**Kick-off: Mars sample transfer arm on its test bench**

Our planetary robotics group needs a light robotic arm on a test bench, to practise picking up sample tubes and passing them on. We build it for our own experiments and will take it apart often. We need two a year.

**What it must do**
- Reach at least 1,000 mm from the shoulder axis to the tool face, and carry 0.5 kg there in Earth gravity, gripper included. The gripper comes later and needs a face to screw to.
- Take hold of a tube from any side.
- Turn at least 280° about the vertical. Half a turn may take 45 s.
- Know its pose at power-up without moving, and keep that pose when the power fails.
- Rest folded on its bench, with its weight off the joints.

**Limits**
- The arm without its bench weighs 5 kg at most.
- Its base stands at least 300 mm above the floor, as it would on a vehicle.
- It works in laboratory air with Mars dust simulant, and at times in a cold chamber at −30 °C.
- We must be able to take out any one joint with hand keys and without a soldering iron.

**What it connects to**
- Floor rails with four M8 threads on a 200 × 170 mm rectangle. There is nothing else to bolt to.
- Our control rack, which holds the motor drives, the computer and the stop circuit. It gives 28 V DC, 140 W at most. Its cables end in Micro-D receptacles of 15, 21 and 37 ways to MIL-DTL-83513.

**Making it**
This is a premium instrument: cost matters less than mass and dependable work, but don't waste machine hours. A small precision machine shop makes it. At two a year there is no money for moulds or dies, and two fitters do all the assembly.

The designer's answer:

## What the stretched arm asks

The worst case is the arm level and straight. I plan a reach of 1,150 mm: 590 mm of upper arm, 489 mm of forearm and 71 mm to the tool face.

- Payload at the shoulder: 0.5 × 9.81 × 1.15 = 5.6 N·m.
- Arm beyond the shoulder, estimated at 3.1 kg centred 0.68 m out: 21 N·m.

The shoulder (J2) therefore needs about 26 N·m, and the elbow (J3) about 8 N·m. Taking a tube from any side needs six axes: base yaw, shoulder, elbow, forearm roll, wrist bend and tool roll.

## Folding without a collision

With both tubes in one plane, the forearm would strike the upper arm before it lay flat. I set the upper tube 100 mm behind the forearm's plane, which would leave 72 mm between the faces of two straight tubes. The elbow then turns 355°.

Equal halves would fold the wrist back onto the turret. The shorter forearm brings it down about 100 mm out from J1's axis, still over the bench plate.

The three wrist axes cross in one point. J5 and its fitting need 92 mm beside that point, so the forearm tube is cranked by 92 mm. A straight tube would swing the wrist round J4's axis at that radius.

## Torque from a small motor

| Option for J2 | Result |
|---|---|
| Planetary gearhead alone | 0.5° of play would be 10 mm at the tool |
| Motor straight into a 101:1 strain wave gear | 31 N·m needs about 0.44 N·m of motor torque; a 25 mm motor gives 0.02 |
| **Planetary 50:1, then strain wave 101:1** | 5,050:1; 0.85 A × 23.4 mN·m/A × 5,050 × 0.49 = 49 N·m |

At 5°/s the motor turns at 4,200 rpm.

Six equal joints would be simplest. But the large gear and motor weigh about 0.23 kg more than the small ones. Three of them out at J4 to J6 add 0.7 kg and 6 N·m at the shoulder, which takes J2 past its rating. So there are two sizes.

| Joint | Needs, N·m | Rated / peak, N·m |
|---|---|---|
| J1 | friction and acceleration | 15 / 15, by current limit |
| J2 | 26 | 31 / 49 |
| J3 | 8 | 20 / 20, by current limit |
| J4 to J6 | about 1 | 5 / 7.6 |

Eight M2.5 screws hold each large hub. At about 1.3 kN each they grip 8 × 1,300 × 0.15 × 0.026 = 41 N·m. That covers the 26 N·m; at the 49 N·m limit the hardened 2.5 mm dowel takes the other 8 N·m, which is 310 N or only 63 MPa in shear.

## A short joint

The hub stands still, with the motor behind its floor and the flexspline inside it. One thin crossed roller bearing runs round the outside, and the housing is the output. If bearing and nut stood behind the gear instead, a large joint would be 6.8 mm longer. Large joints are 41 mm long and small ones 37 mm.

Hubs and housings are titanium because of the cold chamber. Over 50 K an aluminium housing would shrink about 0.04 mm more than the 61 mm steel bearing inside it. Titanium nearly follows the steel.

A labyrinth and a spring-loaded PTFE lip are meant to keep dust out, and a foil heater warms each gearhead. A two-track magnetic ring gives the output angle at power-up. A magnetic detent on each motor shaft is there to hold the joint without power.

## Stops for a runaway

A tooth on the housing meets a lobed ring keyed to the hub, 2° past the range. At J1 and J2 the tooth is sized for 120 N·m: 120,000 / 34 / 15.5 mm² = 228 MPa, against about 275 MPa yield for grade 2 titanium.

At the elbow, 355° and the overrun leave 1° for tooth and lobe together. Its ring therefore turns 13° each way on the hub before it stops. The tooth there is thinner, but meets 73 N·m at most: 73,000 / 35 / 9.3 mm² = 224 MPa.

## Links and bench

Both tubes are 28 × 1.5 mm. At J2's 49 N·m limit the upper one sees 49,000 / 785 = 62 MPa at the socket's mouth, and some three times that at a screw hole, against about 275 MPa yield. Stiffness is the weaker side, as the check shows.

The folded elbow rests 582 mm from J1, far beyond the floor rails. A second foot there would have nothing to bolt to, so a braced outrigger carries it from the box. PTFE pads take the elbow's housing and the wrist fitting.

| Pieces | Material | Process, and what it asks |
|---|---|---|
| Hubs, housings | titanium grade 2 | turned, then milled; steps on one axis |
| Seal rings, bearing nuts | 304 | turned; ductile enough to stake |
| Large stop rings | 420, 48 HRC | milled; filleted corners |
| Small stop rings | 7075-T6 | milled |
| Flexspline clamps, couplings | 303 | turned, drilled; a flat milled on the coupling |
| Brackets, tube fittings | 7075-T6 | milled from solid; open bores for tools |
| Pedestal, forearm flange, end disc, tube plugs, adapters, spacers | 7075-T6 | turned, drilled |
| Upper tube | 6061-T6 | sawn, two fine grooves turned, drilled |
| Forearm tube | 6061-T6 | bent soft, then aged; one radius |
| Bench plates, brace, cradle feet | 6061-T6 | milled from plate or block |
| Tall cradle post | 7075-T6 | milled |
| Sensor covers | acetal | milled |
| Cradle pads | PTFE | milled |
| Connector bracket | 5052-H32 | laser-cut, one bend |

None of these needs a mould or die of its own. Gearmotors, strain wave sets, bearings, sensors, seals and heaters are bought.

## Cables outside

The input shaft fills the middle of each joint, so the harness runs outside in braid. Loops take up the motion: 420 mm at J1, where the range takes 320; 170 mm over the shoulder, where it takes 160; and 465 mm round the elbow. What the elbow's 355° takes, what J1 takes of the 305 mm in J2's own braids, and what the wrist's loops need must still be worked out. Clamps, a clip or ties hold the loops' moving ends, so that no pull reaches a plug. Every drive and output sensor unplugs.

## Building it and taking it apart

1. Bolt up the bench.
2. Build and run in each joint on its own.
3. Bond the upper link in a jig that holds both joint faces. The tubes float in their sockets, so the jig sets the length. Tighten the tube screws after the cure.
4. Bond the forearm in the same way, then screw its flange to J4 with the twelve screws that the crank leaves free.
5. Stack the arm from the pedestal up. J1's screws go in sideways under the pedestal's flange and take the short arm of a key.
6. Lay and tie the harness, then calibrate.

## Check against the brief

| Target | Verdict |
|---|---|
| Reach 1,000 mm | met: 1,150 mm |
| 0.5 kg at full reach | met on estimated link masses: 26 of 31 N·m, without the dust caps |
| Face for a gripper | met: it takes the end disc's place on J6, with 14 M2 threads and a 46 mm pilot |
| Tube from any side | missed near full reach, where the tool can only point outward; closer in to be tested, with J4 and J6 ±160° and J5 ±110°. From below it is missed there too: J2 stops 15° below level, so with the wrist 800 mm out at shoulder height the 590 and 489 mm links slope the forearm 47° down, and a tool pointing up would need 90 + 47 = 137° of J5. Question to the buyer: may tubes that need this lie closer in, at a distance that the test sets, and can you do without a grip from below? |
| Yaw 280° | met: 320° |
| Half turn in 45 s | met: 36 s |
| Pose known at power-up | met: absolute sensor on every output |
| Pose kept without power | missed on paper, and to be tested: J2's detent gives 5 mN·m × 5,050 = 25 N·m against 26; gear friction must supply the rest. The arm could sink onto someone, so J2's motor needs a spring-applied brake that holds the 26 N·m with margin and without friction's help; its size, mass and current have to be worked out. The other detents suffice: 2 × 5,050 gives 10 N·m at J3 against 8, and 1 × 4,040 gives 4 N·m at J4 to J6 against about 1 |
| Folded, weight off the joints | to be tested: elbow and wrist have pads, but the elbow must be driven down the last 0.2 mm onto its own |
| Arm 5 kg | 4.3 kg estimated, without J2's brake and the dust caps; to be weighed |
| Base 300 mm up | met: 350 mm |
| Dust, −30 °C | dust missed: the motors sit in open brackets without dust caps. The caps' shape round J2's encoder and the moving cables, their seals and the mass they add have to be worked out. They must be fitted before the test; dust and cold are both still to be tested |
| Any joint out with keys | met: with all fourteen flange screws J4 would come off only with the forearm, as the crank blocks two of them. Those two are left out, and the other twelve grip 12 × 800 × 0.15 × 0.026 = 37 N·m against J4's 7.6. A closed clip at J5 and plain ties would have to be cut to free the harness, so the clip has a latch and the ties release |
| Floor rails | met: four 9 mm holes for M8 on 200 × 170 mm |
| 28 V, 140 W | met: 2.9 A, 81 W with all drives at their limits and all heaters on; encoders and sensors add up to 5 W at 5 V. J2's brake comes on top, with 54 W left for it. Question to the buyer: does the rack give 5 V too, or must I add a converter? |
| Rack connectors | met: 15, 21 and 37 ways. Connectors and posts have the standard's 2-56 UNC thread, as M2 posts would not take the rack's jackscrews |
| Cost | not costed: machine hours and bought parts have to be priced |

Weak spots that stay open:

- **Sag.** About 30 N and 8 N·m at the elbow turn the upper tube's end by some 0.01 rad. The tool drops about 9 mm from that tube alone, and the controller must allow for it.
- **J2's bearing.** If the software limit and the sensor's trip both fail, a full-speed hit on the stop loads it an estimated third over its static rating. J2 needs a stronger bearing or a softer stop. Inspect it after such a hit.
- **Shoulder loop.** It has only 10 mm to spare, on a drawn length. It must get longer, and be tried over J2's whole range.

The model that follows has neither J2's brake nor the dust caps yet. I hold back its release until they are in, J2's bearing and the loops are settled and the buyer has answered.

design.py (build123d, millimetres) builds the pieces and their assembly, and ends with product, the parts list, where each made piece names the folder of its shop programs. Its other words: bodies: what moves as one, the first standing still; joins: how the copies of a body hold; joints: a tree, each at 0 in the pose drawn; stops: copies that meet at the end of a range; couples: gears, screws, belts and cables; followers: pushed along until they touch; cables: drawn only; order: each copy with the way it comes from, and how far; show: about six seconds of the product at work; stands: false if it is held, hung or bolted down; mounted: what a wall, door or bench holds; yearly: how many are made in a year; spec: the ratings, loads, sizes and flows of such a product; drives: what moves each axis; tools: tool points with their payload; tolerances: datums, sizes and fits that matter, by piece. Part 1 of 3:

FILE: design.py
"""Six-axis Mars sample-handling arm on its test bench."""
import math
from collections import defaultdict
from dataclasses import dataclass
from functools import cache

from build123d import *


# ---------------------------------------------------------------- axes and pose
BENCH_H = 350  # floor to bench top
SHOULDER_H = 173  # bench top to J2
UPPER_ARM = 590  # J2 to J3
FOREARM = 489  # J3 to the wrist centre
TUBE_OFFSET = 100  # the upper tube lies this far behind J1
CRANK = 92  # the forearm tube ends this far off J4
YAW = 2  # J1, swung back from the outrigger's line
ELEVATION = -4.5  # upper arm above level
FOLD = 151.3  # elbow, from straight
WRIST_BEND = 90  # tool, from straight

# ---------------------------------------------------------------- shop sizes
FIT = 0.03  # comes off each spigot
PRESS = 0.02  # a dowel's hole is reamed this much under
BOND = 0.02  # or this much over, for retaining compound, where no reamer is small enough
LEAD = 0.3  # lead-in chamfer
PITCH = {1.6: 0.35, 2: 0.4, 2.184: 0.454, 2.5: 0.45, 3: 0.5, 4: 0.7, 5: 0.8, 6: 1, 8: 1.25}  # ISO 261 coarse, and 2-56 UNC
TAP_DRILL = {1.6: 1.25, 2: 1.6, 2.184: 1.8, 2.5: 2.05, 3: 2.5, 4: 3.3, 5: 4.2, 6: 5, 8: 6.8}
CLEAR = {1.6: 1.8, 2: 2.2, 2.5: 2.7, 3: 3.4, 4: 4.5, 5: 5.5, 6: 6.6, 8: 9}  # ISO 273
CAP_HEAD = {1.6: (3, 1.5), 2: (3.8, 1.5), 2.5: (4.5, 2), 3: (5.5, 2.5), 4: (7, 3), 5: (8.5, 4), 6: (10, 5), 8: (13, 6)}  # ISO 4762: head, key
COUNTERBORE = {4: (8, 4.5), 5: (10, 5.5), 6: (11, 6.5), 8: (15, 9)}
WASHER = {2: (2.2, 5, 0.3), 3: (3.2, 7, 0.5), 4: (4.3, 9, 0.8), 5: (5.3, 10, 1)}  # ISO 7089
DRILL_POINT = 140

# ---------------------------------------------------------------- joints: z runs from the hub's face to the output
SEAM = 5  # the housing starts here
PILOT = 1  # the hub's land sits this deep in its link
SEAL_Z, SEAL_STEP = 7, 2  # the seal runs on a land this much smaller than the hub's pilot
BEARING_Z, BEARING_W, NUT_W = 9, 5, 3.3
NUT_Z = BEARING_Z + BEARING_W
SCALE_W, SCALE_STEP, SCALE_KEY, AIR_GAP = 5, 3, (4, 2), 0.4  # the output sensor's magnet ring; its seat is a step under the bearing's
SCALE_Z = NUT_Z + NUT_W + 0.2
SENSOR_Z, HUB_END = SCALE_Z + SCALE_W / 2, SCALE_Z + SCALE_W
RING_PITCH, RELIEF_W = 0.5, 1.1  # threads of seal ring and bearing nut
STAKES, STAKE_D, STAKE_REACH, STAKE_H = (90, 270), 2, 0.8, 0.8  # lugs that lock seal ring and bearing nut, and their notches
CLAMP_T, CLAMP_NOSE, CLOSE_FIT = 2.5, 2, 0.015  # the flexspline's clamp reaches through the boss and this far into the hub
ADAPTER_T, ADAPTER_RECESS, GEARHEAD_PILOT_H = 5.5, 3, 1.5
SHAFT_FLAT, SHAFT_COLLAR, SHAFT_ROOM = 0.4, 2, 0.2
GENERATOR_FLAT, GENERATOR_WEB, OLDHAM = 6, 2, (3, 2.5)  # length of the flat, the web that the end screw clamps, the Oldham disc's rim and height
HUB_SCREWS, LINK_SCREWS, SPLINE_SCREWS, CUP_SCREWS, ADAPTER_SCREWS, GEARHEAD_SCREWS = 8, 12, 8, 6, 4, 3
CUP_DOWELS = 2  # they share a shock with the flexspline's screws
KEY_ANGLES = (45, 225)  # two more holes clock the output flange
DOWEL_D, DOWEL_L, DOWEL_IN = 2.5, 6, 3.5
KEY_DOWEL = (3, 16, 3.5)  # diameter, length, depth in the housing
DOWEL_ROOM = 0.03  # pedestal and links go over pressed dowels, with holes that are reamed this much over
DOWEL_POSITION = 0.02  # diameter of the zone in which a dowel's hole lies
CUP_DOWEL_ROOM, SPLINE_DOWEL_ROOM = 0.05, 0.1  # likewise the flexsplines and the large circular spline, as ordered; their pilots centre them
TOOTH_Z, STOP_T, STOP_GAP, STOP_PLAY, OVERRUN = 1.4, 3.5, 0.6, 0.2, 2  # hard stop, met this many degrees past the range
TOOTH_ROOT, TOOTH_BLEND = 15, 3  # a tooth that stands proud of its housing goes on as a rib
NOTCHES, NOTCH_HALF, NOTCH_DEPTH, NOTCH_R, NOTCH_FLARE = (-90, 0, 90), 17, 6, 1.5, 0.8  # key the stop ring to the hub, one way only
KEY_DEPTH, STOP_FILLET, LOBE_END = 4.5, 0.75, 35  # of a small ring's wide lobe only its ends are left, so many degrees each
LOST_MOTION = 13  # the elbow's ring has narrow keys and is pushed this far each way before it stops
ELBOW_TOOTH = 67  # the elbow's tooth is bored to this diameter, for the deeper hoop that its ring's narrow lobe needs
KEY_RELIEF = 1.5  # the key under that lobe is so many degrees narrower each side: it clocks the ring, and the other two bear
LIP_SQUEEZE = 0.25  # the seal's free lip is this much smaller than the land
COVER_T, COVER_EAR, COVER_END, COVER_CHANNEL, LACING_HOLE = 4.5, 2.3, 24, (11, 2.2), (1.2, 3)
HEAD_BOSS, HEAD_TONGUE, SENSOR_PLUG, SPANNER_PINS, SPANNER_PIN = 7, 1, (3, 7, 4.5), 8, (1, 1.1)


@dataclass(frozen=True)
class Size:
    """One size of joint."""
    name: str
    od: float
    length: float
    cover: tuple  # height, half angle of the body, angle of the screws
    bearing: tuple  # bore, outside
    land: float  # the hub's pilot land
    back_bore: float
    front_bore: float
    floor: tuple  # z of the back of the hub's floor and of the flexspline's seat
    flange: tuple  # the housing's inner flange: z, bore
    spline: tuple  # circular spline: outside, z, thickness, hole circle
    cup: tuple  # flexspline: outside, boss, boss thickness, bore
    generator: tuple  # its Oldham hub: bore, outside, length; the whole set's length
    gearhead: tuple  # diameter, length, pilot, shaft
    shaft_length: float
    motor: tuple  # diameter, length, detent length, encoder length
    collar: float  # the coupling's, round the gearhead's shaft
    cross_pin: tuple  # diameter, length
    hub_screw: tuple  # thread, length, circle
    link_screw: tuple
    cup_screw: tuple
    cup_dowel: tuple  # diameter, length, circle
    cover_screw: tuple
    adapter_screw: tuple
    gearhead_screw: tuple
    set_screw: tuple  # thread, length
    end_screw: tuple
    tooth: tuple  # the housing's stop: width, inside and outside diameter
    wall: float  # flanges of the links
    mouth: float  # pilot bore at the output; none where the link is screwed through the circular spline
    planetary: int
    watts: int
    detent: int  # mN m at the motor's shaft
    gear_size: int
    torque: tuple  # rated, peak
    speed: float


LARGE = Size("Large", od=66, length=41, cover=(13, 38, 46), bearing=(50, 61), land=57, back_bore=40, front_bore=45, floor=(3, 10.5),
             flange=(24, 48), spline=(60, 30.5, 6.5, 54), cup=(43, 27.2, 3, 10), generator=(8, 18, 19.5, 32.5),
             gearhead=(26, 36, 14, 5), shaft_length=10, motor=(25, 43, 4.5, 9), collar=10, cross_pin=(2, 10), hub_screw=(2.5, 8, 52), link_screw=(3, 20, 54), cup_screw=(5, 12, 19),
             cup_dowel=(3, 8, 21.5), cover_screw=(1.6, 6), adapter_screw=(2.5, 10, 33), gearhead_screw=(2.5, 6, 20), set_screw=(3, 3), end_screw=(3, 8), tooth=(10, 63, 73),
             wall=3.5, mouth=0, planetary=50, watts=20, detent=2, gear_size=17, torque=(31, 49), speed=5)
SMALL = Size("Small", od=57, length=37, cover=(10, 24, 33), bearing=(40, 51), land=45, back_bore=30, front_bore=33, floor=(7, 12.5),
             flange=(24, 31), spline=(40, 27, 5, 35), cup=(28, 17.8, 2, 6), generator=(4, 11, 16, 25.8),
             gearhead=(16, 21, 9, 3), shaft_length=7, motor=(16, 24, 3, 6), collar=6.5, cross_pin=(1, 6), hub_screw=(2, 6, 40), link_screw=(2, 6, 52), cup_screw=(3, 10, 12),
             cup_dowel=(2, 6, 15), cover_screw=(2, 6), adapter_screw=(2, 10, 23.5), gearhead_screw=(1.6, 6, 13), set_screw=(2, 2), end_screw=(2, 6), tooth=(6, 52.4, 57 - FIT),
             wall=3, mouth=46, planetary=40, watts=4, detent=1, gear_size=11, torque=(5, 7.6), speed=8)
STRAIN_WAVE = 100  # catalogue cup sets of size 17 and 11, with the Oldham hub's bore as ordered
SPLINE_SCREW = (2, 8)  # small joints
MOUTH_DEPTH, GEAR_ROOM = 1.5, (1, 0.5)  # a link clears the Oldham hub by so much all round and at its end
ENCODER_W, ENCODER_L, ENCODER_H, ENCODER_BASE, ENCODER_TILT, ENCODER_SCREWS = 30, 41, 15, (37, 3), 20, 21.5
ENCODER_PILOT, ENCODER_SKIRT, CODE_WHEEL = (8, 1), 1.5, (16, 6, 5, 12)  # wheel: outside, hub, z from and to
MOTOR_SHAFT, MOTOR_TAIL, LONG_TAIL, STRONG_DETENT = 2, 3.5, 13, 5  # J2's motor is ordered with the long tail, for its code wheel, and a stronger detent magnet


# ---------------------------------------------------------------- links
@dataclass(frozen=True)
class Bracket:
    """A right-angle bracket: it sits on the output of one joint (along z) and carries the hub of the next (along -y)."""
    below: Size
    beyond: Size
    foot: float  # centre to the face on the housing
    reach: float  # centre to the face on the hub
    widths: tuple  # across five sections, from the foot ring round to the hub ring
    throat: float  # 0: straight inner side, 1: round
    bores: tuple  # along z, along y
    window: tuple  # the open corner: y, z, radius
    cover_holes: tuple  # spare holes round the window's rim: axis, level, angles
    sunk: float = 0  # the bore along y goes this much deeper, so that the one along z leaves the hub's screws a flat seat


LIP = 2  # a link's rim reaches this far over the housing
SHOULDER = Bracket(LARGE, LARGE, foot=33, reach=36, widths=(70, 70, 70, 68, 61), throat=0, bores=(62, 57.2), window=(-18, -21, 30), cover_holes=("z", -26, (45, 135)))
ELBOW = Bracket(LARGE, SMALL, foot=34, reach=42, widths=(70, 70, 68, 62, 52), throat=1, bores=(62, 47), window=(-25, -19, 28), cover_holes=("y", -33, (-118, -62)))
WRIST = Bracket(SMALL, SMALL, foot=30, reach=32, widths=(62, 62, 61, 58, 52), throat=0, bores=(56.6, 47), window=(-6, -17, 20), cover_holes=(), sunk=0.4)


@dataclass(frozen=True)
class Fitting:
    """A tube end: a cup about the joint's axis (its face on z = 0, body below) with a socket along x."""
    size: Size
    on_hub: bool
    od: float
    bore: float
    drop: float  # face to the tube's axis
    length: float  # joint axis to the socket's mouth
    blend: float
    heel: float  # depth of the cup on the side away from the tube
    screws: tuple  # angles round the socket


TUBE_D, SOCKET_D = 28, 30.4
TUBE_WALL, TUBE_LAP, GLUE_GAP, PLUG_GAP = 1.5, 20, 0.2, 0.3  # the gaps, on the diameter, outlast drawn tube's tolerance
PLUG_L, PLUG_FLANGE, PLUG_BORE = 16, 0.8, 18
TUBE_FLOAT, TUBE_HOLE = 0.4, 3.1  # room under the plug, and ISO 273 coarse holes for its screws: the jig sets a link, not its pieces
TUBE_SCREW_AT, TUBE_SCREW = 8, (2.5, 6)
SOCKET_DEPTH = TUBE_LAP + PLUG_FLANGE + TUBE_FLOAT
TUBE_SEAMS, TUBE_SEAM = (160, 350), (0.5, 0.15)  # two fine rings round the upper tube: from J2; radius, depth
J1_H = SHOULDER_H - SHOULDER.foot - LARGE.length
J2_Y = SHOULDER.reach - PILOT
J3_Y = ELBOW.foot + LARGE.length
J4_X = ELBOW.reach - PILOT
J5_Z = WRIST.foot + SMALL.length
J6_Y = WRIST.reach - PILOT
SHOULDER_END = Fitting(LARGE, False, od=70, bore=62, drop=TUBE_OFFSET - J2_Y - LARGE.length, length=61, blend=9, heel=12, screws=(60, 180, 300))
ELBOW_END = Fitting(LARGE, True, od=61, bore=57.2, drop=TUBE_OFFSET - J3_Y + PILOT, length=55, blend=13, heel=15, screws=(85, 205, 325))
WRIST_END = Fitting(SMALL, True, od=51, bore=47, drop=CRANK - J5_Z + PILOT, length=49, blend=13, heel=15, screws=(170, 290, 50))
FLANGE_L, FLANGE_BLEND, FLANGE_SCREWS = 24, 3, (100, 220, 340)
FLANGE_HIDDEN = (150, 180)  # angles on J4's housing where the crank would hide a screw from its key: none is fitted there
DISC_RIM, DISC_CROWN = 2, (47, 1.5)
BEND_ANGLE, BEND_R = 17.5, 84
FOOT_D, FOOT_T, FOOT_CIRCLE, FOOT_SCREWS, FOOT_DOWELS = 96, 4, 74, 8, (157.5, 337.5)
CONE_D, NECK_D, CONE_WALL, TOP_D = 56, 45, 2.2, 61

# ---------------------------------------------------------------- bench: z = 0 is its top
PLATE = (300, 284, 28)
PLATE_CORNER, PLATE_HOLE, PLATE_CIRCLE, EDGE_PITCH, EDGE_DEPTH = 9, 40, 174, 60, 16
PLATE_PIN = (-76, -74)
BOX_Y, SIDE_T, PANEL_T, DECK_T = 252, 20, 12, 20
BOX_H = BENCH_H - PLATE[2]
BOX_X = PLATE[0] - 2 * SIDE_T
DECK_Y = BOX_Y - 2 * PANEL_T
DECK_SCREW_Y, DECK_OPENING, PANEL_SCREW_Z, ANCHOR = 75, 130, 100, (100, 85, 9)
PANEL_POCKET, PANEL_PORT = (220, 272, 8, 3), 176  # width, height, corner, depth
PANEL_HOLES = ((-82, 106, 17), (82, 106, 17), (-41, 98, 9), (41, 98, 9))
RAIL_W, RAIL_END, ROOT, HEAD = 44, 615, (37, 138), (498, 86, 632)
RAIL_FILLET, RAIL_SCREWS = 22, (261, 389, 517)
BRACE_T, BRACE_END, BRACE_NOSE, BRACE_SLOPE, BRACE_BAR, BRACE_R = 30, 536, 29, 33.5, 50, 8
BRACE_SCREWS = (-70, -170, -270)
TALL_AT, TALL_BASE, TALL_SCREWS = (94, -78), (58, 48, 11), (22, -37)
TALL_WEB = (20, 16, 68, 10)  # height of its shoulders, width on top, height, thickness
POST, POST_Z, POST_HEAD, POST_SCREWS, POST_FILLET = (13, 7), (12, 118), (22, 5), (19, 56), 2
TALL_PAD, TALL_SADDLE, TALL_TOWER, PAD_SCREW, PAD_SCREW_Y = (36, 22, 18), (16, 26), (18, 9, 22, 7), (2.5, 10), 8
SHORT_Y, SHORT_BLOCK, SHORT_T, SHORT_BLEND = 53, (41, 32, 19), 4.5, 5.5
SHORT_OUTLINE = ((12, -37), (59, 14), (59, 30), (-59, 30), (-59, 14), (-12, -37))
SHORT_SCREWS, SHORT_SCALLOP, SHORT_PAD_SCREWS = ((0, -20), (49, 21), (-49, 21)), 12, ((-11, 2), (11, 2))
SHORT_PAD_H, SHORT_SADDLE, SHORT_NOSE, SHORT_LEAD, SHORT_CORNER = 48, (15, 59, 33.2), 6, 4, 1.5  # saddle: x, z, radius
STOW_DROP = SHOULDER_H - SHORT_BLOCK[2] - SHORT_SADDLE[1]  # J2 to the stowed elbow
STOW_ELEVATION = -math.degrees(math.asin(STOW_DROP / UPPER_ARM))
SHORT_AT = (round(math.sqrt(UPPER_ARM ** 2 - STOW_DROP ** 2) - SHORT_SADDLE[0], 1), SHORT_Y)  # the saddle lies on the elbow's arc
TALL_SEAT = 1.5  # the stowed wrist fitting lies this deep in the tall pad's tower
STOW_RISE = POST_Z[1] + TALL_TOWER[2] - TALL_SEAT + WRIST_END.od / 2 - (SHOULDER_H - STOW_DROP)  # stowed elbow to stowed wrist
STOW_FOLD = 180 - STOW_ELEVATION - math.degrees(math.asin(STOW_RISE / FOREARM))
STOW_WRIST = (SHORT_AT[0] + SHORT_SADDLE[0] - math.sqrt(FOREARM ** 2 - STOW_RISE ** 2), SHOULDER_H - STOW_DROP + STOW_RISE)
SHELF_Z, SHELF, SHELF_T, SHELF_R, SHELF_SCREW_X = -259, (200, 34, 14), 2, 2, 90
MICRO_D = {15: (23.7, 18.2, 12.3), 21: (27.6, 22, 16.1), 37: (37.7, 32.1, 26.2)}  # MIL-DTL-83513 plugs by their ways: flange, jackposts, shell
SOCKET_PITCH, MICRO_D_W, MICRO_D_T, SHELL_W, SHELL_H, BACKSHELL_H = 42, 7.6, 3.9, 4.7, 4.8, 20
JACKPOST = (2.184, 5, 4)  # thread (2-56 UNC, as in the standard), stud, across flats
SHELL_ROOM, SHELF_SLOT = 2.2, 2.4  # the mating shell passes through the bracket
TIE_W, TIE_T, TIE_TAIL, CABLE_D, THIN_D = 3.5, 0.8, (12, 1.6), 7, 6
CLIP_L, CLIP_T, CLIP_LIFT, CLIP_SLIT = 7, 0.6, 2.4, 0.4
CLAMP_W, CLAMP_THREAD, CLAMP_REACH = 5, 2.5, 3  # P-clamps for the harness: band, screw, and from the screw to the eye's outside
CLAMP_HEIGHT = 7  # those on a bracket's foot ring are screwed on this far above its lip
BRAID_CLAMP_AT, SENSOR_CLAMP_AT, SPLICE_CLAMP_AT = 20, 62, 90  # degrees round the foot ring
TRUNK_SEAT, TRUNK_SPOT = (18, 22.5, 31.6), (14, 2)  # on the shoulder's hub ring: degrees above level, y, radius; its spot face


def sin(a):
    return math.sin(math.radians(a))


def cos(a):
    return math.cos(math.radians(a))


def tan(a):
    return math.tan(math.radians(a))


def frame(origin, z, x):
    return Location(Plane(origin, x_dir=x, z_dir=z))


FLIP = Rot(180, 0, 0)
BENCH = Pos(0, 0, BENCH_H)
TURRET = BENCH * Pos(0, 0, SHOULDER_H) * Rot(0, 0, YAW)
UPPER = TURRET * Rot(0, -ELEVATION, 0)  # x runs to the elbow
FORE = UPPER * Pos(UPPER_ARM, 0, 0) * Rot(0, 180 - FOLD, 0)  # -x runs to the wrist
HAND = FORE * Pos(-FOREARM, 0, 0)
BODIES = ["base", "turret", "upper arm", "elbow", "forearm", "wrist", "tool"]


@dataclass
class Axle:
    """A joint in its place: z along its axis, x toward its sensor cover."""
    name: str
    size: Size
    at: Location
    travel: tuple
    lead: float = 0  # how heater, lead and plug are turned on the motor
    lost: float = 0  # how far its stop ring turns on the hub, each way
    limit: float = math.inf  # N m at its drive's current limit, where that is set below the size's peak

    @property
    def span(self):
        return round(self.travel[1] - self.travel[0])

    @property
    def hub(self):
        """The hub is clocked so that the stop ring's lobe lies opposite the housing's tooth in the middle of the travel."""
        return self.at * Rot(0, 0, sum(self.travel) / 2)

    @property
    def housing(self):
        return "elbow housing" if self.lost else "housing"


J1 = Axle("J1", LARGE, BENCH * Pos(0, 0, J1_H) * Rot(0, 0, YAW - 60), (-160 - YAW, 160 - YAW), limit=15)
J2 = Axle("J2", LARGE, UPPER * frame((0, J2_Y, 0), (0, 1, 0), (1, 0, 0)), (ELEVATION - 180, ELEVATION + 15), lead=28)
J3 = Axle("J3", LARGE, FORE * frame((0, J3_Y, 0), (0, -1, 0), (1, 0, 0)), (-175 - FOLD, 180 - FOLD), lost=LOST_MOTION, limit=20)
J4 = Axle("J4", SMALL, FORE * frame((-J4_X, 0, 0), (-1, 0, 0), (0, -1, 0)) * Rot(0, 0, 105), (-160, 160), lead=150)
J5 = Axle("J5", SMALL, HAND * Pos(0, 0, -J5_Z) * Rot(0, 0, 120), (-110 - WRIST_BEND, 110 - WRIST_BEND), lead=30)
J6 = Axle("J6", SMALL, HAND * frame((0, -J6_Y, 0), (0, -1, 0), (1, 0, 0)) * Rot(0, 0, 105), (-160, 160), lead=75)
AXLES = [J1, J2, J3, J4, J5, J6]
SEATS = {  # each link's place, the joint under it and the joint on it
    SHOULDER: (TURRET * Rot(0, 0, 180), J1, J2),
    ELBOW: (FORE * frame((0, 0, 0), (0, -1, 0), (0, 0, -1)), J3, J4),
    WRIST: (HAND, J5, J6),
    SHOULDER_END: (UPPER * frame((0, TUBE_OFFSET - SHOULDER_END.drop, 0), (0, -1, 0), (1, 0, 0)), J2, None),
    ELBOW_END: (UPPER * frame((UPPER_ARM, TUBE_OFFSET - ELBOW_END.drop, 0), (0, -1, 0), (-1, 0, 0)), None, J3),
    WRIST_END: (HAND * Pos(0, 0, WRIST_END.drop - CRANK), None, J5),
}
FLANGE_AT = FORE * frame((-J4_X - SMALL.length, 0, 0), (-1, 0, 0), (0, -1, 0))
DISC_AT = J6.at * Pos(0, 0, SMALL.length)


# ---------------------------------------------------------------- sketches and holes
@dataclass
class Holes:
    """Like holes. Each place is a mouth, its z pointing out of the face."""
    name: str
    places: list
    d: float
    depth: float
    kind: str = "drill"  # or "tap", "ream"
    through: bool = True
    counterbore: tuple = ()

    @property
    def pilot(self):
        return {"drill": self.d, "tap": TAP_DRILL.get(self.d), "ream": round(self.d - 0.2, 1)}[self.kind]

    @property
    def pilot_depth(self):
        return self.depth + (0 if self.through or self.kind == "drill" else 0.8 if self.kind == "ream" else 2 * PITCH[self.d])

    @property
    def point(self):
        return self.pilot / 2 / tan(DRILL_POINT / 2)

    def from_behind(self):
        return Holes(self.name, under([p * Pos(0, 0, -self.depth) for p in self.places]), self.d, self.depth, self.kind)

    def seen_from(self, link, joint):
        return Holes(self.name, [link.inverse() * joint * p for p in self.places], self.d, self.depth, self.kind, self.through, self.counterbore)


def circle(n, d, z, first=0):
    return spots([first + 360 * k / n for k in range(n)], d, z)


def spots(angles, d, z):
    return [Rot(0, 0, a) * Pos(d / 2, 0, z) for a in angles]


def radial(angles, d, z):
    return [p * Rot(0, 90, 0) for p in spots(angles, d, z)]


def under(places):
    return [p * FLIP for p in places]


def chamfered(points):
    """A third number at a corner is its chamfer."""
    out = []
    for k, p in enumerate(points):
        ways = [(Vector(*points[j % len(points)][:2]) - Vector(*p[:2])).normalized() * p[2] for j in (k - 1, k + 1)] if len(p) > 2 else [Vector()]
        out += [(p[0] + w.X, p[1] + w.Y) for w in ways]
    return out


def outline(points, plane=Plane.XZ):
    with BuildSketch(plane) as sketch:
        with BuildLine():
            Polyline(*chamfered(points), close=True)
        make_face()
    return sketch.sketch


def ring(bore, outside, z0, z1, lead=LEAD):
    return [(bore / 2, z0, lead), (outside / 2, z0, lead), (outside / 2, z1, lead), (bore / 2, z1, lead)]


def steps(*rows):
    """Half section of a solid of revolution, from rows of (diameter, z from, z to)."""
    return [(0, rows[0][1]), *[(d / 2, z) for d, z0, z1 in rows for z in (z0, z1)], (0, rows[-1][2])]


def drill(*groups):
    """Cuts the holes in the part that is being built."""
    for h in groups:
        top = [(h.counterbore[0] / 2, 0), (h.counterbore[0] / 2, -h.counterbore[1]), (h.d / 2, -h.counterbore[1])] if h.counterbore else [(h.d / 2, 0)]
        pilot = [] if h.through or h.kind == "drill" else [(h.pilot / 2, -h.depth), (h.pilot / 2, -h.pilot_depth)]
        cutter = Solid.revolve(outline([(0, 0), *top, (h.d / 2, -h.depth), *pilot, (0, -h.pilot_depth - (0 if h.through else h.point))]).face(), 360, Axis.Z)
        add([p * cutter for p in h.places], mode=Mode.SUBTRACT)


# ---------------------------------------------------------------- joint pieces, made
def race(s):
    """Shoulder diameters of the output bearing's inner and outer ring."""
    bore, outside = s.bearing
    return bore + 0.3 * (outside - bore), outside - 0.3 * (outside - bore)


def hub_profile(s):
    bore, (back, seat), way = s.bearing[0], s.floor, s.cup[3]
    land, seal, thread, scale = (s.land - FIT) / 2, (s.land - SEAL_STEP) / 2, (bore - 1) / 2, (bore - SCALE_STEP - FIT) / 2
    relief, room = NUT_Z - 0.6, s.collar / 2 + 2 * SHAFT_ROOM
    return [(s.back_bore / 2, 0, LEAD), (land, 0, LEAD), (land, SEAL_Z - 0.2, LEAD), (seal, SEAL_Z - 0.2), (seal, BEARING_Z, LEAD), (bore / 2, BEARING_Z),
            (bore / 2, relief, LEAD), (thread - 0.4, relief), (thread - 0.4, relief + RELIEF_W), (thread, relief + RELIEF_W), (thread, SCALE_Z, LEAD), (scale, SCALE_Z), (scale, HUB_END, LEAD),
            (s.front_bore / 2, HUB_END, LEAD), (s.front_bore / 2, seat), (way / 2, seat, LEAD), (way / 2, seat - CLAMP_NOSE), (room, seat - CLAMP_NOSE), (room, back, LEAD), (s.back_bore / 2, back)]


def hub_holes(s):
    (thread, length, d), (back, seat), (pin, _, pin_circle) = s.hub_screw, s.floor, s.cup_dowel
    thinnest = s.wall - (WRIST.sunk if s is WRIST.beyond else 0)
    return [Holes("link screws", under(circle(HUB_SCREWS, d, 0, 180 / HUB_SCREWS)), thread, length - thinnest + 0.8, "tap", False),
            Holes("dowel", under(spots([180], d, 0)), DOWEL_D - PRESS, DOWEL_IN, "ream", False),
            Holes("flexspline screws", under(circle(CUP_SCREWS, s.cup_screw[2], back, 15)), s.cup_screw[0], seat - back, "tap"),
            Holes("adapter screws", under(circle(ADAPTER_SCREWS, s.adapter_screw[2], back, 45)), s.adapter_screw[0], seat - back, "tap"),
            Holes("flexspline dowels", under(circle(CUP_DOWELS, pin_circle, back, 45)), pin - PRESS if pin > 2 else pin + BOND, seat - back, "ream")]


def nut_stakes(s):
    """The floors of the notches in the end of the hub's thread, z pointing out of them."""
    return spots(STAKES, s.bearing[0] - 1 + STAKE_D - 2 * STAKE_REACH, NUT_Z + NUT_W - STAKE_H)


def seal_stakes(s):
    """Likewise in the mouth of the housing's thread."""
    return under(spots(STAKES, s.bearing[1] + 1 - STAKE_D + 2 * STAKE_REACH, SEAM + STAKE_H))


def stake_notches(places):
    with Locations(places):
        Cylinder(STAKE_D / 2, 2 * STAKE_H, align=(Align.CENTER, Align.CENTER, Align.MIN), mode=Mode.SUBTRACT)


def stake_lugs(places, side):
    """Drives a lug into each notch; the punch leaves its dent outside (1) or inside (-1) of it."""
    with Locations(places):
        Cylinder(STAKE_D / 2 - FIT, STAKE_H, align=(Align.CENTER, Align.CENTER, Align.MIN))
        with Locations((side * STAKE_D / 4, 0, STAKE_H)):
            Box(STAKE_REACH, STAKE_D + STAKE_REACH, STAKE_H, mode=Mode.SUBTRACT)


def notch_outline(s):
    floor, mouth = s.land / 2 - NOTCH_DEPTH, Vector(s.land / 2 - NOTCH_FLARE).rotate(Axis.Z, NOTCH_HALF)
    beyond = mouth + Vector(6, 6).rotate(Axis.Z, NOTCH_HALF)
    half = [(floor, floor * tan(NOTCH_HALF)), (mouth.X, mouth.Y), (beyond.X, beyond.Y), (s.land / 2 + 6, beyond.Y)]
    return [*[(x, -y) for x, y in half], *half[::-1]]


@cache
def make_hub(s):
    """The fixed heart of a joint: motor behind its floor, flexspline inside it, bearing round it."""
    with BuildPart() as hub:
        revolve(outline(hub_profile(s)), Axis.Z)
        with BuildSketch(mode=Mode.PRIVATE) as notch:
            add(outline(notch_outline(s), Plane.XY))
            fillet(notch.vertices().group_by(Axis.X)[0], NOTCH_R)
        with BuildSketch():
            add([p * notch.sketch for p in spots(NOTCHES, 0, 0)])
        extrude(amount=PILOT + STOP_T + STOP_PLAY, mode=Mode.SUBTRACT)
        with BuildSketch(Plane.XY.offset(HUB_END)):
            Rectangle(s.land, SCALE_KEY[0], align=(Align.MIN, Align.CENTER))
        extrude(amount=-SCALE_KEY[1], mode=Mode.SUBTRACT)
        stake_notches(nut_stakes(s))
        drill(*hub_holes(s))
    return hub.part


def tooth_bore(s, lost):
    return ELBOW_TOOTH if lost else s.tooth[1]


def key_outline(s, half_angle):
    side = [Vector(x, -STOP_PLAY / 4).rotate(Axis.Z, half_angle) for x in (s.land / 2 - KEY_DEPTH - 3, s.od)]
    return [*[(v.X, -v.Y) for v in side], *[(v.X, v.Y) for v in side[::-1]]]


@cache
def make_stop_ring(s, span, lost=0):
    """Lies in the seam, keyed to the hub and kept there by the link. The housing's tooth meets its lobe at both ends of the span"""
    bore, hoop, nose, swing = (s.land + STOP_PLAY) / 2, tooth_bore(s, lost) / 2 - STOP_GAP, s.land / 2 - KEY_DEPTH, span / 2 + OVERRUN - lost
    keys = {angle: key_outline(s, NOTCH_HALF - lost - (KEY_RELIEF if lost and angle == 0 else 0)) for angle in NOTCHES}
    flank = [Vector(x, s.tooth[0] / 2).rotate(Axis.Z, -swing) for x in (-bore, -s.od)]
    with BuildPart() as stop_ring:
        with BuildSketch(Plane.XY.offset(PILOT)) as plan:
            add(outline([*[(p.X, p.Y) for p in flank], (2 * s.od, 0), *[(p.X, -p.Y) for p in flank[::-1]]], Plane.XY))
            Circle(s.tooth[2] / 2, mode=Mode.INTERSECT)
            if s is SMALL and swing + LOBE_END < 180:  # a large ring's lobe stays whole, and braces the hoop from key to key
                add(outline([(0, 0), *[(s.od, hand * s.od * tan(180 - swing - LOBE_END)) for hand in (-1, 1)]], Plane.XY), mode=Mode.SUBTRACT)
            Circle(hoop)
            Circle(bore, mode=Mode.SUBTRACT)
            with BuildSketch():
                add([Rot(0, 0, angle) * outline(key, Plane.XY) for angle, key in keys.items()])
                Circle(bore + 1, mode=Mode.INTERSECT)
                Circle(nose, mode=Mode.SUBTRACT)
            fillet([v for v in plan.vertices() if abs(v.Y) > STOP_FILLET and min(abs(math.hypot(v.X, v.Y) - r) for r in (nose, bore, hoop)) < 0.01], STOP_FILLET)
        extrude(amount=STOP_T)
    return stop_ring.part


def housing_end(s):
    return s.length - (0 if s.mouth else 0.2)


def housing_profile(s, lost=0):
    """As turned, with the collar from which the tooth is milled."""
    od, seat, thread, step, end = (s.od - FIT) / 2, s.bearing[1] / 2, (s.bearing[1] + 1) / 2, race(s)[1] / 2, housing_end(s)
    (flange_z, flange_bore), (spline_od, spline_z, _, _), relief, inner, tip = s.flange, s.spline, BEARING_Z + 0.3, tooth_bore(s, lost) / 2, s.tooth[2] / 2
    mouth = [(s.mouth / 2, end, LEAD), (s.mouth / 2, end - MOUTH_DEPTH), (spline_od / 2, end - MOUTH_DEPTH, LEAD)] if s.mouth else [(spline_od / 2, end, LEAD)]
    rib = [(tip, TOOTH_ROOT), (od, TOOTH_ROOT + tip - od)] if tip > od else []
    return [(tip, TOOTH_Z), *rib, (od, end, LEAD), *mouth, (spline_od / 2, spline_z), (flange_bore / 2, spline_z, LEAD), (flange_bore / 2, flange_z), (step, flange_z),
            (step, NUT_Z), (seat, NUT_Z), (seat, relief, 0.2), (thread + 0.1, relief), (thread + 0.1, relief - RELIEF_W), (thread, relief - RELIEF_W), (thread, SEAM), (inner, SEAM), (inner, TOOTH_Z)]


def cover_z(s):
    return COVER_END - s.cover[0] / 2


def housing_holes(s):
    (thread, length, d), (_, spline_z, _, spline_circle), wall = s.link_screw, s.spline, (s.od - race(s)[1]) / 2 + 0.3
    if s.mouth:
        face = [Holes("link screws", circle(LINK_SCREWS, d, s.length) + spots(KEY_ANGLES, d, s.length), thread, length - DISC_RIM + 0.7, "tap", False),
                Holes("circular spline screws", circle(SPLINE_SCREWS, spline_circle, spline_z), SPLINE_SCREW[0], spline_z - s.flange[0], "tap")]
    else:
        face = [Holes("link screws", circle(LINK_SCREWS, d, spline_z), thread, spline_z - s.flange[0], "tap"),
                Holes("dowels", spots(KEY_ANGLES, d, spline_z), KEY_DOWEL[0] - PRESS, KEY_DOWEL[2], "ream", False)]
    return [*face, Holes("sensor head", radial([0], s.od, SENSOR_Z), HEAD_BOSS, wall),
            Holes("cover screws", radial([-s.cover[2], s.cover[2]], s.od, cover_z(s)), s.cover_screw[0], wall, "tap")]


@cache
def make_housing(s, lost=0):
    """The output of a joint. It carries the circular spline, the sensor head and the tooth of the hard stop.
    The large tooth's face is 15.5 mm2: 228 MPa under J2's current limit, its rotor's energy at full speed and the arm's weight together (120 N m)."""
    od, (width, _, tip) = (s.od - FIT) / 2, s.tooth
    with BuildPart() as housing:
        revolve(outline(housing_profile(s, lost)), Axis.Z)
        with BuildSketch(Plane.XY.offset(SEAM)):
            Circle(s.od)
            Rectangle(s.od, width, align=(Align.MAX, Align.CENTER), mode=Mode.SUBTRACT)
        extrude(amount=-SEAM, mode=Mode.SUBTRACT)
        if tip > s.od:
            with BuildSketch(Plane.XY.offset(SEAM)) as beside_rib:
                Circle(s.od)
                Circle(od, mode=Mode.SUBTRACT)
                Rectangle(s.od + 1, width, align=(Align.MAX, Align.CENTER), mode=Mode.SUBTRACT)
                fillet([v for v in beside_rib.vertices() if -od < v.X < 0], TOOTH_BLEND)
            extrude(amount=s.length, mode=Mode.SUBTRACT)
        stake_notches(seal_stakes(s))
        drill(*housing_holes(s))
    return housing.part


def seal_ring_profile(s):
    lip, seat, thread = s.land / 2 + 0.25, s.bearing[1] / 2 - 1, (s.bearing[1] + 1) / 2
    return [(lip, SEAM, 0.2), (thread, SEAM, LEAD), (thread, BEARING_Z, LEAD), (seat, BEARING_Z, 0.2), (seat, SEAL_Z), (lip, SEAL_Z)]


def seal_ring_holes(s):
    return [Holes("pin spanner", under(circle(SPANNER_PINS, (s.land + s.bearing[1] + 1) / 2, SEAM, 180 / SPANNER_PINS)), SPANNER_PIN[0], SPANNER_PIN[1], through=False)]


@cache
def make_seal_ring(s, staked=True):
    """Screws into the housing, clamps the bearing's outer ring, and holds the lip seal behind a labyrinth gap.
    Once it is tight, at whatever angle, its rim is staked into the housing's two notches"""
    with BuildPart() as seal_ring:
        revolve(outline(seal_ring_profile(s)), Axis.Z)
        drill(*seal_ring_holes(s))
        if staked:
            stake_lugs(seal_stakes(s), -1)
    return seal_ring.part


def nut_profile(s):
    return ring(s.bearing[0] - 1, s.bearing[0] + 5.5, NUT_Z, NUT_Z + NUT_W)


def nut_holes(s):
    return [Holes("pin spanner", circle(SPANNER_PINS, s.bearing[0] + 2.3, NUT_Z + NUT_W, 180 / SPANNER_PINS), SPANNER_PIN[0], SPANNER_PIN[1], through=False)]


@cache
def make_bearing_nut(s, staked=True):
    """Clamps the bearing's inner ring against the hub's shoulder, and is then staked into the hub's two notches"""
    with BuildPart() as nut:
        revolve(outline(nut_profile(s)), Axis.Z)
        drill(*nut_holes(s))
        if staked:
            stake_lugs(nut_stakes(s), 1)
    return nut.part


def clamp_top(s):
    return s.floor[1] + s.cup[2] + CLAMP_T


def clamp_profile(s):
    bore, nose, rim, tip, top = s.generator[0] / 2 + SHAFT_ROOM, (s.cup[3] - CLOSE_FIT) / 2, s.cup[1] / 2, s.floor[1] - CLAMP_NOSE, clamp_top(s)
    return [(bore, tip), (nose, tip, LEAD), (nose, top - CLAMP_T), (rim, top - CLAMP_T, LEAD), (rim, top, LEAD), (bore, top)]


def clamp_holes(s):
    return [Holes("screws", circle(CUP_SCREWS, s.cup_screw[2], clamp_top(s), 15), CLEAR[s.cup_screw[0]], CLAMP_T)]


@cache
def make_cup_clamp(s):
    """Its nose centres the bore of the flexspline's boss in the hub; its flange presses the boss on the hub and covers the dowels"""
    with BuildPart() as clamp:
        revolve(outline(clamp_profile(s)), Axis.Z)
        drill(*clamp_holes(s))
    return clamp.part


def spacer_profile():
    od, z, t, _ = LARGE.spline
    return ring(LARGE.cup[0] + 3, od - FIT, z + t, LARGE.length)


def spacer_holes():
    return [Holes("screws and dowels", circle(LINK_SCREWS, LARGE.spline[3], LARGE.length) + spots(KEY_ANGLES, LARGE.spline[3], LARGE.length),
                  CLEAR[LARGE.link_screw[0]], LARGE.length - sum(LARGE.spline[1:3]))]


@cache
def make_spline_spacer():
    """Holds the link off a large circular spline, to give the Oldham hub its room"""
    with BuildPart() as spacer:
        revolve(outline(spacer_profile()), Axis.Z)
        drill(*spacer_holes())
    return spacer.part


def gearhead_face(s):
    return s.floor[0] - ADAPTER_T


def adapter_profile(s):
    z0, z1, od, bore = gearhead_face(s), s.floor[0], (s.back_bore - FIT) / 2, s.gearhead[2] / 2
    recess = (s.gearhead_screw[2] + CAP_HEAD[s.gearhead_screw[0]][0] + 1) / 2
    return [(bore, z0, LEAD), (od, z0, LEAD), (od, z1, 0.4), (recess, z1, LEAD), (recess, z1 - ADAPTER_RECESS), (bore, z1 - ADAPTER_RECESS)]


def adapter_holes(s):
    return [Holes("hub screws", under(circle(ADAPTER_SCREWS, s.adapter_screw[2], gearhead_face(s), 45)), CLEAR[s.adapter_screw[0]], ADAPTER_T),
            Holes("gearhead screws", under(circle(GEARHEAD_SCREWS, s.gearhead_screw[2], gearhead_face(s), 60)), CLEAR[s.gearhead_screw[0]], ADAPTER_T - ADAPTER_RECESS)]


@cache
def make_motor_adapter(s):
    """Centres the gearhead in the back of the hub"""
    with BuildPart() as adapter:
        revolve(outline(adapter_profile(s)), Axis.Z)
        drill(*adapter_holes(s))
    return adapter.part


def gear_end(s):
    """z of the end of the Oldham hub."""
    return s.floor[1] + s.generator[3]


def gear_room(s):
    """The pocket for the Oldham hub in the next link: diameter, and depth from the housing's end."""
    return s.generator[1] + 2 * GEAR_ROOM[0], gear_end(s) + GEAR_ROOM[1] - s.length


def end_screw_seat(s):
    return gear_end(s) - LEAD - s.end_screw[0] - WASHER[s.end_screw[0]][2]


def generator_flat(s):
    """From the axis to the flat that drives the wave generator."""
    return 0.4 * s.generator[0]


def coupling_levels(s):
    """z of its back, of the end of the gearhead's shaft, of its collar's end and of its tip."""
    return gearhead_face(s) + SHAFT_COLLAR + LEAD, gearhead_face(s) + s.shaft_length, s.floor[1] - CLAMP_NOSE - 0.5, end_screw_seat(s) - GENERATOR_WEB


def coupling_profile(s):
    (back, _, end, tip), collar, shaft = coupling_levels(s), s.collar / 2, (s.generator[0] - FIT) / 2
    return [(0, back), (collar, back, LEAD), (collar, end, 0.2), (shaft, end), (shaft, tip, LEAD), (0, tip)]


def cross_pin_hole(s):
    """Through coupling and gearhead shaft, parallel to the shaft's flat."""
    return Holes("cross pin", radial([90], s.collar, coupling_levels(s)[1] - s.gearhead[3] / 2), s.cross_pin[0], s.collar)


def coupling_holes(s):
    (back, shaft_end, _, tip), (thread, length) = coupling_levels(s), s.end_screw
    return [Holes("gearhead shaft", under([Pos(0, 0, back)]), s.gearhead[3], shaft_end + LEAD - back, "ream", False),
            Holes("end screw", [Pos(0, 0, tip)], thread, length - GENERATOR_WEB + 0.5, "tap", False),
            Holes("set screw", radial([0], s.collar, back + s.set_screw[0] / 2 + 0.9), s.set_screw[0], s.collar / 2 - s.gearhead[3] / 3, "tap"), cross_pin_hole(s)]


@cache
def make_coupling(s):
    """Lengthens the gearhead's shaft. A spring pin through both carries torque and thrust (large: 0.7 N m is 140 N on each of two planes that bear 1,400 N),
    and a set screw on the flat takes up the play. The gearhead's bearings locate it, and the wave generator's Oldham hub takes up the offset"""
    with BuildPart() as coupling:
        revolve(outline(coupling_profile(s)), Axis.Z)
        with Locations((generator_flat(s) - FIT / 2, 0, coupling_levels(s)[3])):
            Box(3, s.collar, GENERATOR_FLAT, align=(Align.MIN, Align.CENTER, Align.MAX), mode=Mode.SUBTRACT)
        drill(*coupling_holes(s))
    return coupling.part


def cover_holes(s):
    height, half, screw = s.cover
    return [Holes("screws", radial([-screw, screw], s.od + 2 * COVER_EAR, cover_z(s)), CLEAR[s.cover_screw[0]], COVER_EAR + 0.3),
            Holes("side holes", under(spots([-half / 2, 0, half / 2], s.od + COVER_T + COVER_CHANNEL[1], COVER_END - height)), *LACING_HOLE, through=False)]


@cache
def make_sensor_cover(s):
    """The white block on each housing: it holds the sensor head down and leads its wires out."""
    (height, half, screw), r = s.cover, s.od / 2
    with BuildPart() as cover:
        with BuildSketch(Plane.XY.offset(cover_z(s))) as plan:
            with BuildLine():
                body = CenterArc((0, 0), r + COVER_T, -half, 2 * half)
                ear = [Vector(x, y).rotate(Axis.Z, screw) for x, y in ((r + COVER_EAR, -2.6), (r + COVER_EAR, 3.6), (r - 3, 3.6))]
                Polyline(body @ 1, *ear, *[(p.X, -p.Y) for p in ear[::-1]], body @ 0)
            make_face()
            fillet([min(plan.vertices(), key=lambda v: (Vector(v) - Vector(ear[0].X, side * ear[0].Y)).length) for side in (1, -1)], 1.6)
            Circle(r, mode=Mode.SUBTRACT)
            with Locations((r + COVER_CHANNEL[1], 0)):
                RectangleRounded(10, COVER_CHANNEL[0], 1.6, align=(Align.MAX, Align.CENTER), mode=Mode.SUBTRACT)
        extrude(amount=height / 2, both=True)
        drill(*cover_holes(s))
    return cover.part


# ---------------------------------------------------------------- joint pieces, bought
@cache
def make_bearing(s, inner):
    """One ring of a crossed roller bearing, which comes preloaded; the row of rollers is drawn with the inner one."""
    (bore, outside), shoulders = s.bearing, race(s)
    with BuildPart() as bearing:
        with BuildSketch(Plane.XZ):
            add(outline(ring(*((bore, shoulders[0]) if inner else (shoulders[1], outside)), BEARING_Z, NUT_Z, 0.15), Plane.XY))
            with Locations(((bore + outside) / 4, BEARING_Z + BEARING_W / 2)):
                RegularPolygon(1.7 + (0 if inner else 0.02), 4, mode=Mode.ADD if inner else Mode.SUBTRACT)
        revolve(axis=Axis.Z)
    return bearing.part


@cache
def make_lip_seal(s):
    """Drawn free. It lies in the seal ring, and the bearing's outer ring keeps it there."""
    r, outside, z0, z1 = (s.land - SEAL_STEP) / 2, s.bearing[1] / 2 - 1, SEAL_Z, BEARING_Z
    with BuildPart() as seal:
        revolve(outline([(r + 0.3, z0), (outside, z0, LEAD), (outside, z1), (r + 0.4, z1), (r - LIP_SQUEEZE, z0 + 1.1), (r - LIP_SQUEEZE, z0 + 0.7)]), Axis.Z)
    return seal.part


def scale_od(s):
    return s.bearing[0] + 6


@cache
def make_sensor_ring(s):
    """Two magnetised tracks on a steel carrier. Their pole counts differ by one, which gives the angle at power-up. It carries no load."""
    bore, (width, depth) = s.bearing[0] - SCALE_STEP, SCALE_KEY
    with BuildPart() as scale:
        revolve(outline(ring(bore, scale_od(s), SCALE_Z, HUB_END, 0.2)), Axis.Z)
        with Locations((bore / 2, 0, HUB_END)):
            Box(1.6, width - 0.05, depth - 0.2, align=(Align.CENTER, Align.CENTER, Align.MAX))  # key
    return scale.part

@cache
def make_sensor_head(s):
    """A potted board under the cover. Its boss holds the Hall chip, and reaches through the housing to the ring; its tongue carries the plug higher than a tie's strap."""
    with BuildPart() as head:
        with BuildSketch(Plane.YZ.offset(s.od / 2)):
            with Locations((0, COVER_END)):
                Rectangle(COVER_CHANNEL[0] - 3.4, s.cover[0] - 1, align=(Align.CENTER, Align.MAX))
        extrude(amount=COVER_CHANNEL[1])
        with BuildSketch(Plane.YZ.offset(s.od / 2)):
            with Locations((0, SENSOR_Z)):
                Circle(HEAD_BOSS / 2 - 0.05)
        extrude(amount=scale_od(s) / 2 + AIR_GAP - s.od / 2)
        with Locations((s.od / 2, 0, COVER_END)):
            Box(HEAD_TONGUE, *SENSOR_PLUG[1:], align=(Align.MIN, Align.CENTER, Align.MIN))
    return head.part


@cache
def make_sensor_plug():
    """Four ways: 5 V, return, clock and data."""
    thick, wide, long = SENSOR_PLUG
    with BuildPart() as plug:
        Box(thick, wide, long, align=(Align.CENTER, Align.CENTER, Align.MIN))
        with Locations((thick / 2, 0, long)):
            Box(0.6, wide / 2, long / 2, align=(Align.MIN, Align.CENTER, Align.MAX))  # latch
    return plug.part


@cache
def make_circular_spline(s):
    od, z, t, d = s.spline
    with BuildPart() as spline:
        revolve(outline(ring(s.cup[0] + 1, od - FIT, z, z + t)), Axis.Z)
        if s.mouth:
            drill(Holes("screws", circle(SPLINE_SCREWS, d, z + t), CLEAR[SPLINE_SCREW[0]], t))
        else:
            drill(Holes("screws", circle(LINK_SCREWS, d, z + t), CLEAR[s.link_screw[0]], t), Holes("dowels", spots(KEY_ANGLES, d, z + t), KEY_DOWEL[0] + SPLINE_DOWEL_ROOM, t))
    return spline.part


@cache
def make_flexspline(s):
    """The boss has the catalogue's bore and screw circle. It is ordered with its dowel holes reamed to go over the dowels that stand in the hub."""
    (od, boss, t, way), z0, teeth, rim = s.cup, s.floor[1], s.spline[1], s.spline[1] + s.spline[2] - 0.7
    bore, wall = way / 2, 0.4
    with BuildPart() as cup:
        revolve(outline([(bore, z0), (boss / 2, z0, LEAD), (boss / 2, z0 + t - wall), (od / 2, z0 + t - wall), (od / 2, teeth), (od / 2 + 0.4, teeth),
                         (od / 2 + 0.4, rim), (od / 2 - wall, rim), (od / 2 - wall, z0 + t), (bore, z0 + t)]), Axis.Z)
        drill(Holes("screws", circle(CUP_SCREWS, s.cup_screw[2], z0 + t, 15), CLEAR[s.cup_screw[0]], t),
              Holes("dowels", circle(CUP_DOWELS, s.cup_dowel[2], z0 + t, 45), s.cup_dowel[0] + CUP_DOWEL_ROOM, t, "ream"))
    return cup.part


@cache
def make_wave_generator(s):
    """Plug and bearing, Oldham disc and hub, as one. The hub's bore has a flat, and ends at a web with the end screw sunk behind it."""
    (bore, hub, length, _), z, rim, od = s.generator, s.spline[1], s.spline[1] + s.spline[2] - 0.7, s.cup[0] / 2 - 0.5
    end, tip, thread = gear_end(s), coupling_levels(s)[3], s.end_screw[0]
    disc, top = hub / 2 + OLDHAM[0], rim + OLDHAM[1]
    with BuildPart() as generator:
        revolve(outline([(bore / 2, end - length, LEAD), (hub / 2, end - length, LEAD), (hub / 2, z), (od, z, LEAD), (od, rim), (disc, rim), (disc, top), (hub / 2, top),
                         (hub / 2, end, LEAD), (0, end), (0, tip), (bore / 2, tip)]), Axis.Z)
        with Locations((generator_flat(s), 0, tip)):
            Box(1, bore * 0.7, GENERATOR_FLAT - LEAD, align=(Align.MIN, Align.CENTER, Align.MAX))
        drill(Holes("end screw", [Pos(0, 0, end)], CLEAR[thread], end - tip, counterbore=(WASHER[thread][1] + 1, end - end_screw_seat(s))))
    return generator.part


def drive_levels(s):
    """z of the gearhead's face and of the back of gearhead, motor, detent and encoder."""
    z = [gearhead_face(s)]
    for length in (s.gearhead[1], *s.motor[1:]):
        z.append(z[-1] - length)
    return z


def gearhead_holes(s):
    return Holes("face screws", circle(GEARHEAD_SCREWS, s.gearhead_screw[2], gearhead_face(s), 60), s.gearhead_screw[0], 4.3, "tap")


@cache
def make_gearhead(s):
    (d, _, pilot, shaft), (face, back, *_) = s.gearhead, drive_levels(s)
    with BuildPart() as case:
        revolve(outline([(d / 2 - 2, back), (d / 2, back), (d / 2, face, LEAD), ((pilot - FIT) / 2, face), ((pilot - FIT) / 2, face + GEARHEAD_PILOT_H, LEAD),
                         (shaft / 2 + FIT, face + GEARHEAD_PILOT_H), (shaft / 2 + FIT, face - 6), (d / 2 - 2, face - 6)]), Axis.Z)
        drill(gearhead_holes(s))
    return case.part


@cache
def make_gearhead_output(s):
    """The output shaft, ordered with flat and cross hole, its collar, and the three planet carriers behind it."""
    (d, length, _, shaft), (face, back, *_) = s.gearhead, drive_levels(s)
    stage, collar = (length - 7) / 3, face + GEARHEAD_PILOT_H + 0.05
    carriers = [row for k in range(3) for row in ((d - 4.4, back + 0.9 + k * stage, back + (k + 1) * stage), (shaft, back + (k + 1) * stage, back + 0.9 + (k + 1) * stage))]
    with BuildPart() as output:
        revolve(outline(steps(*carriers[:-1], (shaft - FIT, back + 3 * stage, collar), (shaft + 2, collar, face + SHAFT_COLLAR), (shaft - FIT, face + SHAFT_COLLAR, face + s.shaft_length))), Axis.Z)
        with Locations((shaft / 2 - SHAFT_FLAT, 0, face + SHAFT_COLLAR)):
            Box(2, shaft, s.shaft_length, align=(Align.MIN, Align.CENTER, Align.MIN), mode=Mode.SUBTRACT)
        drill(cross_pin_hole(s))
    return output.part


@cache
def make_motor_stator(s):
    r, (_, front, back, *_) = s.motor[0] / 2, drive_levels(s)
    with BuildPart() as stator:
        revolve(outline([(1.03, back), (r, back), (r, front), (1.03, front), (1.03, front - 2), (r - 2, front - 2), (r - 2, back + 4), (1.03, back + 4)]), Axis.Z)
    return stator.part


@cache
def make_motor_rotor(s, tail=MOTOR_TAIL):
    """Shaft with winding, detent magnet and the tail that turns the encoder."""
    d, shaft, (_, front, back, detent, _) = s.motor[0], MOTOR_SHAFT, drive_levels(s)
    with BuildPart() as rotor:
        revolve(outline(steps((shaft, detent - tail, detent + 0.5), (d - 7, detent + 0.5, back - 0.5), (shaft, back - 0.5, back + 4.1), (d - 4.8, back + 4.1, front - 2.1), (shaft, front - 2.1, front + 0.7))), Axis.Z)
    return rotor.part


def detent_holes(s):
    return Holes("encoder screws", under(circle(2, ENCODER_SCREWS, drive_levels(s)[3])), 1.6, 3.8, "tap")


@cache
def make_detent(s):
    """Soft iron ring with poles: the magnet on the shaft snaps into it, and so holds the joint without power. At J2 it falls short of the stretched arm, which needs a brake besides."""
    d, (_, _, front, back, _) = s.motor[0], drive_levels(s)
    with BuildPart() as detent:
        revolve(outline([(d / 2 - 3.2, back), (d / 2, back), (d / 2, front), (d / 2 - 3.2, front)]), Axis.Z)
        if s is LARGE:
            drill(detent_holes(s))
    return detent.part


@cache
def make_encoder(s):
    r, (*_, front, back) = s.motor[0] / 2, drive_levels(s)
    with BuildPart() as encoder:
        revolve(outline([(0, back), (r, back, 0.6), (r, front), (1.5, front), (1.5, front - 4), (0, front - 4)]), Axis.Z)
    return encoder.part


@cache
def make_encoder_base():
    """The grey plate under the shoulder's optical encoder; z = 0 is the motor's tail. Its skirt centres it there, and its boss centres the encoder."""
    (d, t), skirt, boss = ENCODER_BASE, (LARGE.motor[0] + FIT) / 2, (ENCODER_PILOT[0] - FIT) / 2
    with BuildPart() as base:
        revolve(outline([(MOTOR_SHAFT, 0), (skirt, 0), (skirt, -ENCODER_SKIRT, LEAD), (skirt + 1.5, -ENCODER_SKIRT), (skirt + 1.5, 0), (d / 2, 0, LEAD), (d / 2, t, LEAD),
                         (boss, t), (boss, t + ENCODER_PILOT[1], LEAD), (MOTOR_SHAFT, t + ENCODER_PILOT[1])]), Axis.Z)
        drill(Holes("screws", circle(2, ENCODER_SCREWS, ENCODER_BASE[1]), CLEAR[1.6], ENCODER_BASE[1]))
    return base.part


@cache
def make_optical_encoder():
    r, z0, z1 = ENCODER_W / 2, ENCODER_BASE[1], ENCODER_BASE[1] + ENCODER_H
    with BuildPart() as encoder:
        with BuildSketch(Plane.XY.offset(z0)):
            Circle(r)
            Rectangle(ENCODER_W, ENCODER_L - r, align=(Align.CENTER, Align.MIN))
        extrude(amount=ENCODER_H)
        chamfer(encoder.faces().sort_by(Axis.Z)[-1].edges(), 1.5)
        with Locations((0, ENCODER_L - r - 3, z0)):
            Box(ENCODER_W + 1, 3, ENCODER_H + 0.6, align=(Align.CENTER, Align.MIN, Align.MIN))  # rib
            with Locations((0, 3, 3)):
                Box(14, 11, 5, align=(Align.CENTER, Align.MIN, Align.MIN))  # five-way plug
        with BuildSketch(Plane.XY.offset(z1)):
            Circle(6)
            Circle(3, mode=Mode.SUBTRACT)
            with Locations((0, 15)):
                Rectangle(18, 10)
        extrude(amount=-0.6, mode=Mode.SUBTRACT)
        revolve(outline(steps((ENCODER_PILOT[0], z0, CODE_WHEEL[2] - 0.5), (CODE_WHEEL[0] + 1, CODE_WHEEL[2] - 0.5, LONG_TAIL + 0.5))), Axis.Z, mode=Mode.SUBTRACT)
        drill(Holes("screws", circle(2, ENCODER_SCREWS, z1), CLEAR[1.6], ENCODER_H, counterbore=(3.6, ENCODER_H - 2)))
    return encoder.part


@cache
def make_code_wheel():
    """Comes captive in the optical encoder; its hub is pushed onto the motor's tail."""
    d, hub, z0, z1 = CODE_WHEEL
    with BuildPart() as wheel:
        revolve(outline(ring(MOTOR_SHAFT - PRESS, hub, z0, z1)), Axis.Z)
        revolve(outline(ring(hub - 1, d, z0 + 2, z0 + 2.5, 0.1)), Axis.Z)
    return wheel.part


@cache
def make_heater(s):
    """Polyimide foil round the gearhead, with its platinum sensor."""
    r, (face, back, *_) = s.gearhead[0] / 2 + 0.02, drive_levels(s)
    with BuildPart() as heater:
        revolve(outline([(r, back + 2), (r + 0.3, back + 2), (r + 0.3, face - 6), (r, face - 6)]), Axis.Z)
        with Locations((r + 0.1, 0, back + 6)):
            Box(1.2, 2, 4, align=(Align.MIN, Align.CENTER, Align.CENTER))
    return heater.part


@cache
def make_ribbon():
    """The grey ribbon lead of a small encoder, folded up beside it and led into the plug; z = 0 is the encoder's back."""
    with BuildPart() as ribbon:
        with BuildSketch(Plane.XZ):
            with BuildLine():
                path = FilletPolyline((-4, 0), (-4, 4), (-10, 4), (-10, -14), (-15, -14), (-15, 13), (-6, 13), (-6, 8.2), (0.5, 8.2), radius=2.2)
                offset(path, 0.45, side=Side.BOTH)
            make_face()
            Rectangle(10, 2, align=(Align.CENTER, Align.MAX), mode=Mode.SUBTRACT)
            with Locations((0.5, 0)):
                Rectangle(2, 10, align=Align.MIN, mode=Mode.SUBTRACT)
        extrude(amount=3.2, both=True)
        with Locations((-4, 0, 0)):
            Box(4, 7, 1.5, align=(Align.CENTER, Align.CENTER, Align.MIN))  # strain relief
    return ribbon.part


@cache
def make_drive_plug():
    """Ten ways: motor 2, encoder 4, heater 2, Pt1000 2."""
    with BuildPart() as plug:
        with Locations((3, 0, 0)):
            Box(8, 13, 7, align=(Align.CENTER, Align.CENTER, Align.MIN))
        with Locations((3, 0, 7)):
            Box(5, 15, 2.5, align=(Align.CENTER, Align.CENTER, Align.MIN))
    return plug.part


# ---------------------------------------------------------------- links
def on_hub(s, top=True):
    """The holes by which a link is screwed to a hub, in the hub's frame."""
    thread, _, d = s.hub_screw
    turned, z = (under, -s.wall) if not top else (list, 0)
    return [Holes("hub screws", turned(circle(HUB_SCREWS, d, z, 180 / HUB_SCREWS)), CLEAR[thread], s.wall),
            Holes("hub dowel", turned(spots([180], d, z)), DOWEL_D + DOWEL_ROOM, s.wall, "ream")]


def on_housing(s, hidden=()):
    """The holes by which a link is screwed to a housing, in the housing's frame, without those at hidden angles."""
    thread, _, d = s.link_screw
    keys = Holes("clocking screws", under(spots(KEY_ANGLES, d, s.length)), CLEAR[thread], s.wall) if s.mouth else Holes("dowels", under(spots(KEY_ANGLES, d, s.length)), KEY_DOWEL[0] + DOWEL_ROOM, s.wall, "ream")
    free = [a for a in range(0, 360, 360 // LINK_SCREWS) if a not in hidden]
    return [Holes("housing screws", under(spots(free, d, s.length)), CLEAR[thread], s.wall), keys]


def seat_holes(link):
    at, below, beyond = SEATS[link]
    return ([h.seen_from(at, below.at) for h in on_housing(below.size)] if below else []) + ([h.seen_from(at, beyond.hub) for h in on_hub(beyond.size)] if beyond else [])


def motor_way(s):
    """A link's hole clears the motor adapter, which only the hub centres."""
    return s.back_bore + 1


def hub_seat(s):
    """Half section of what a link loses for a hub, in the hub's frame: the pilot recess and the way for the motor."""
    return [(0, -s.wall - 0.1), (motor_way(s) / 2, -s.wall - 0.1), (motor_way(s) / 2, 0), (s.land / 2, 0), (s.land / 2, PILOT - LEAD), (s.land / 2 + LEAD, PILOT), (0, PILOT)]
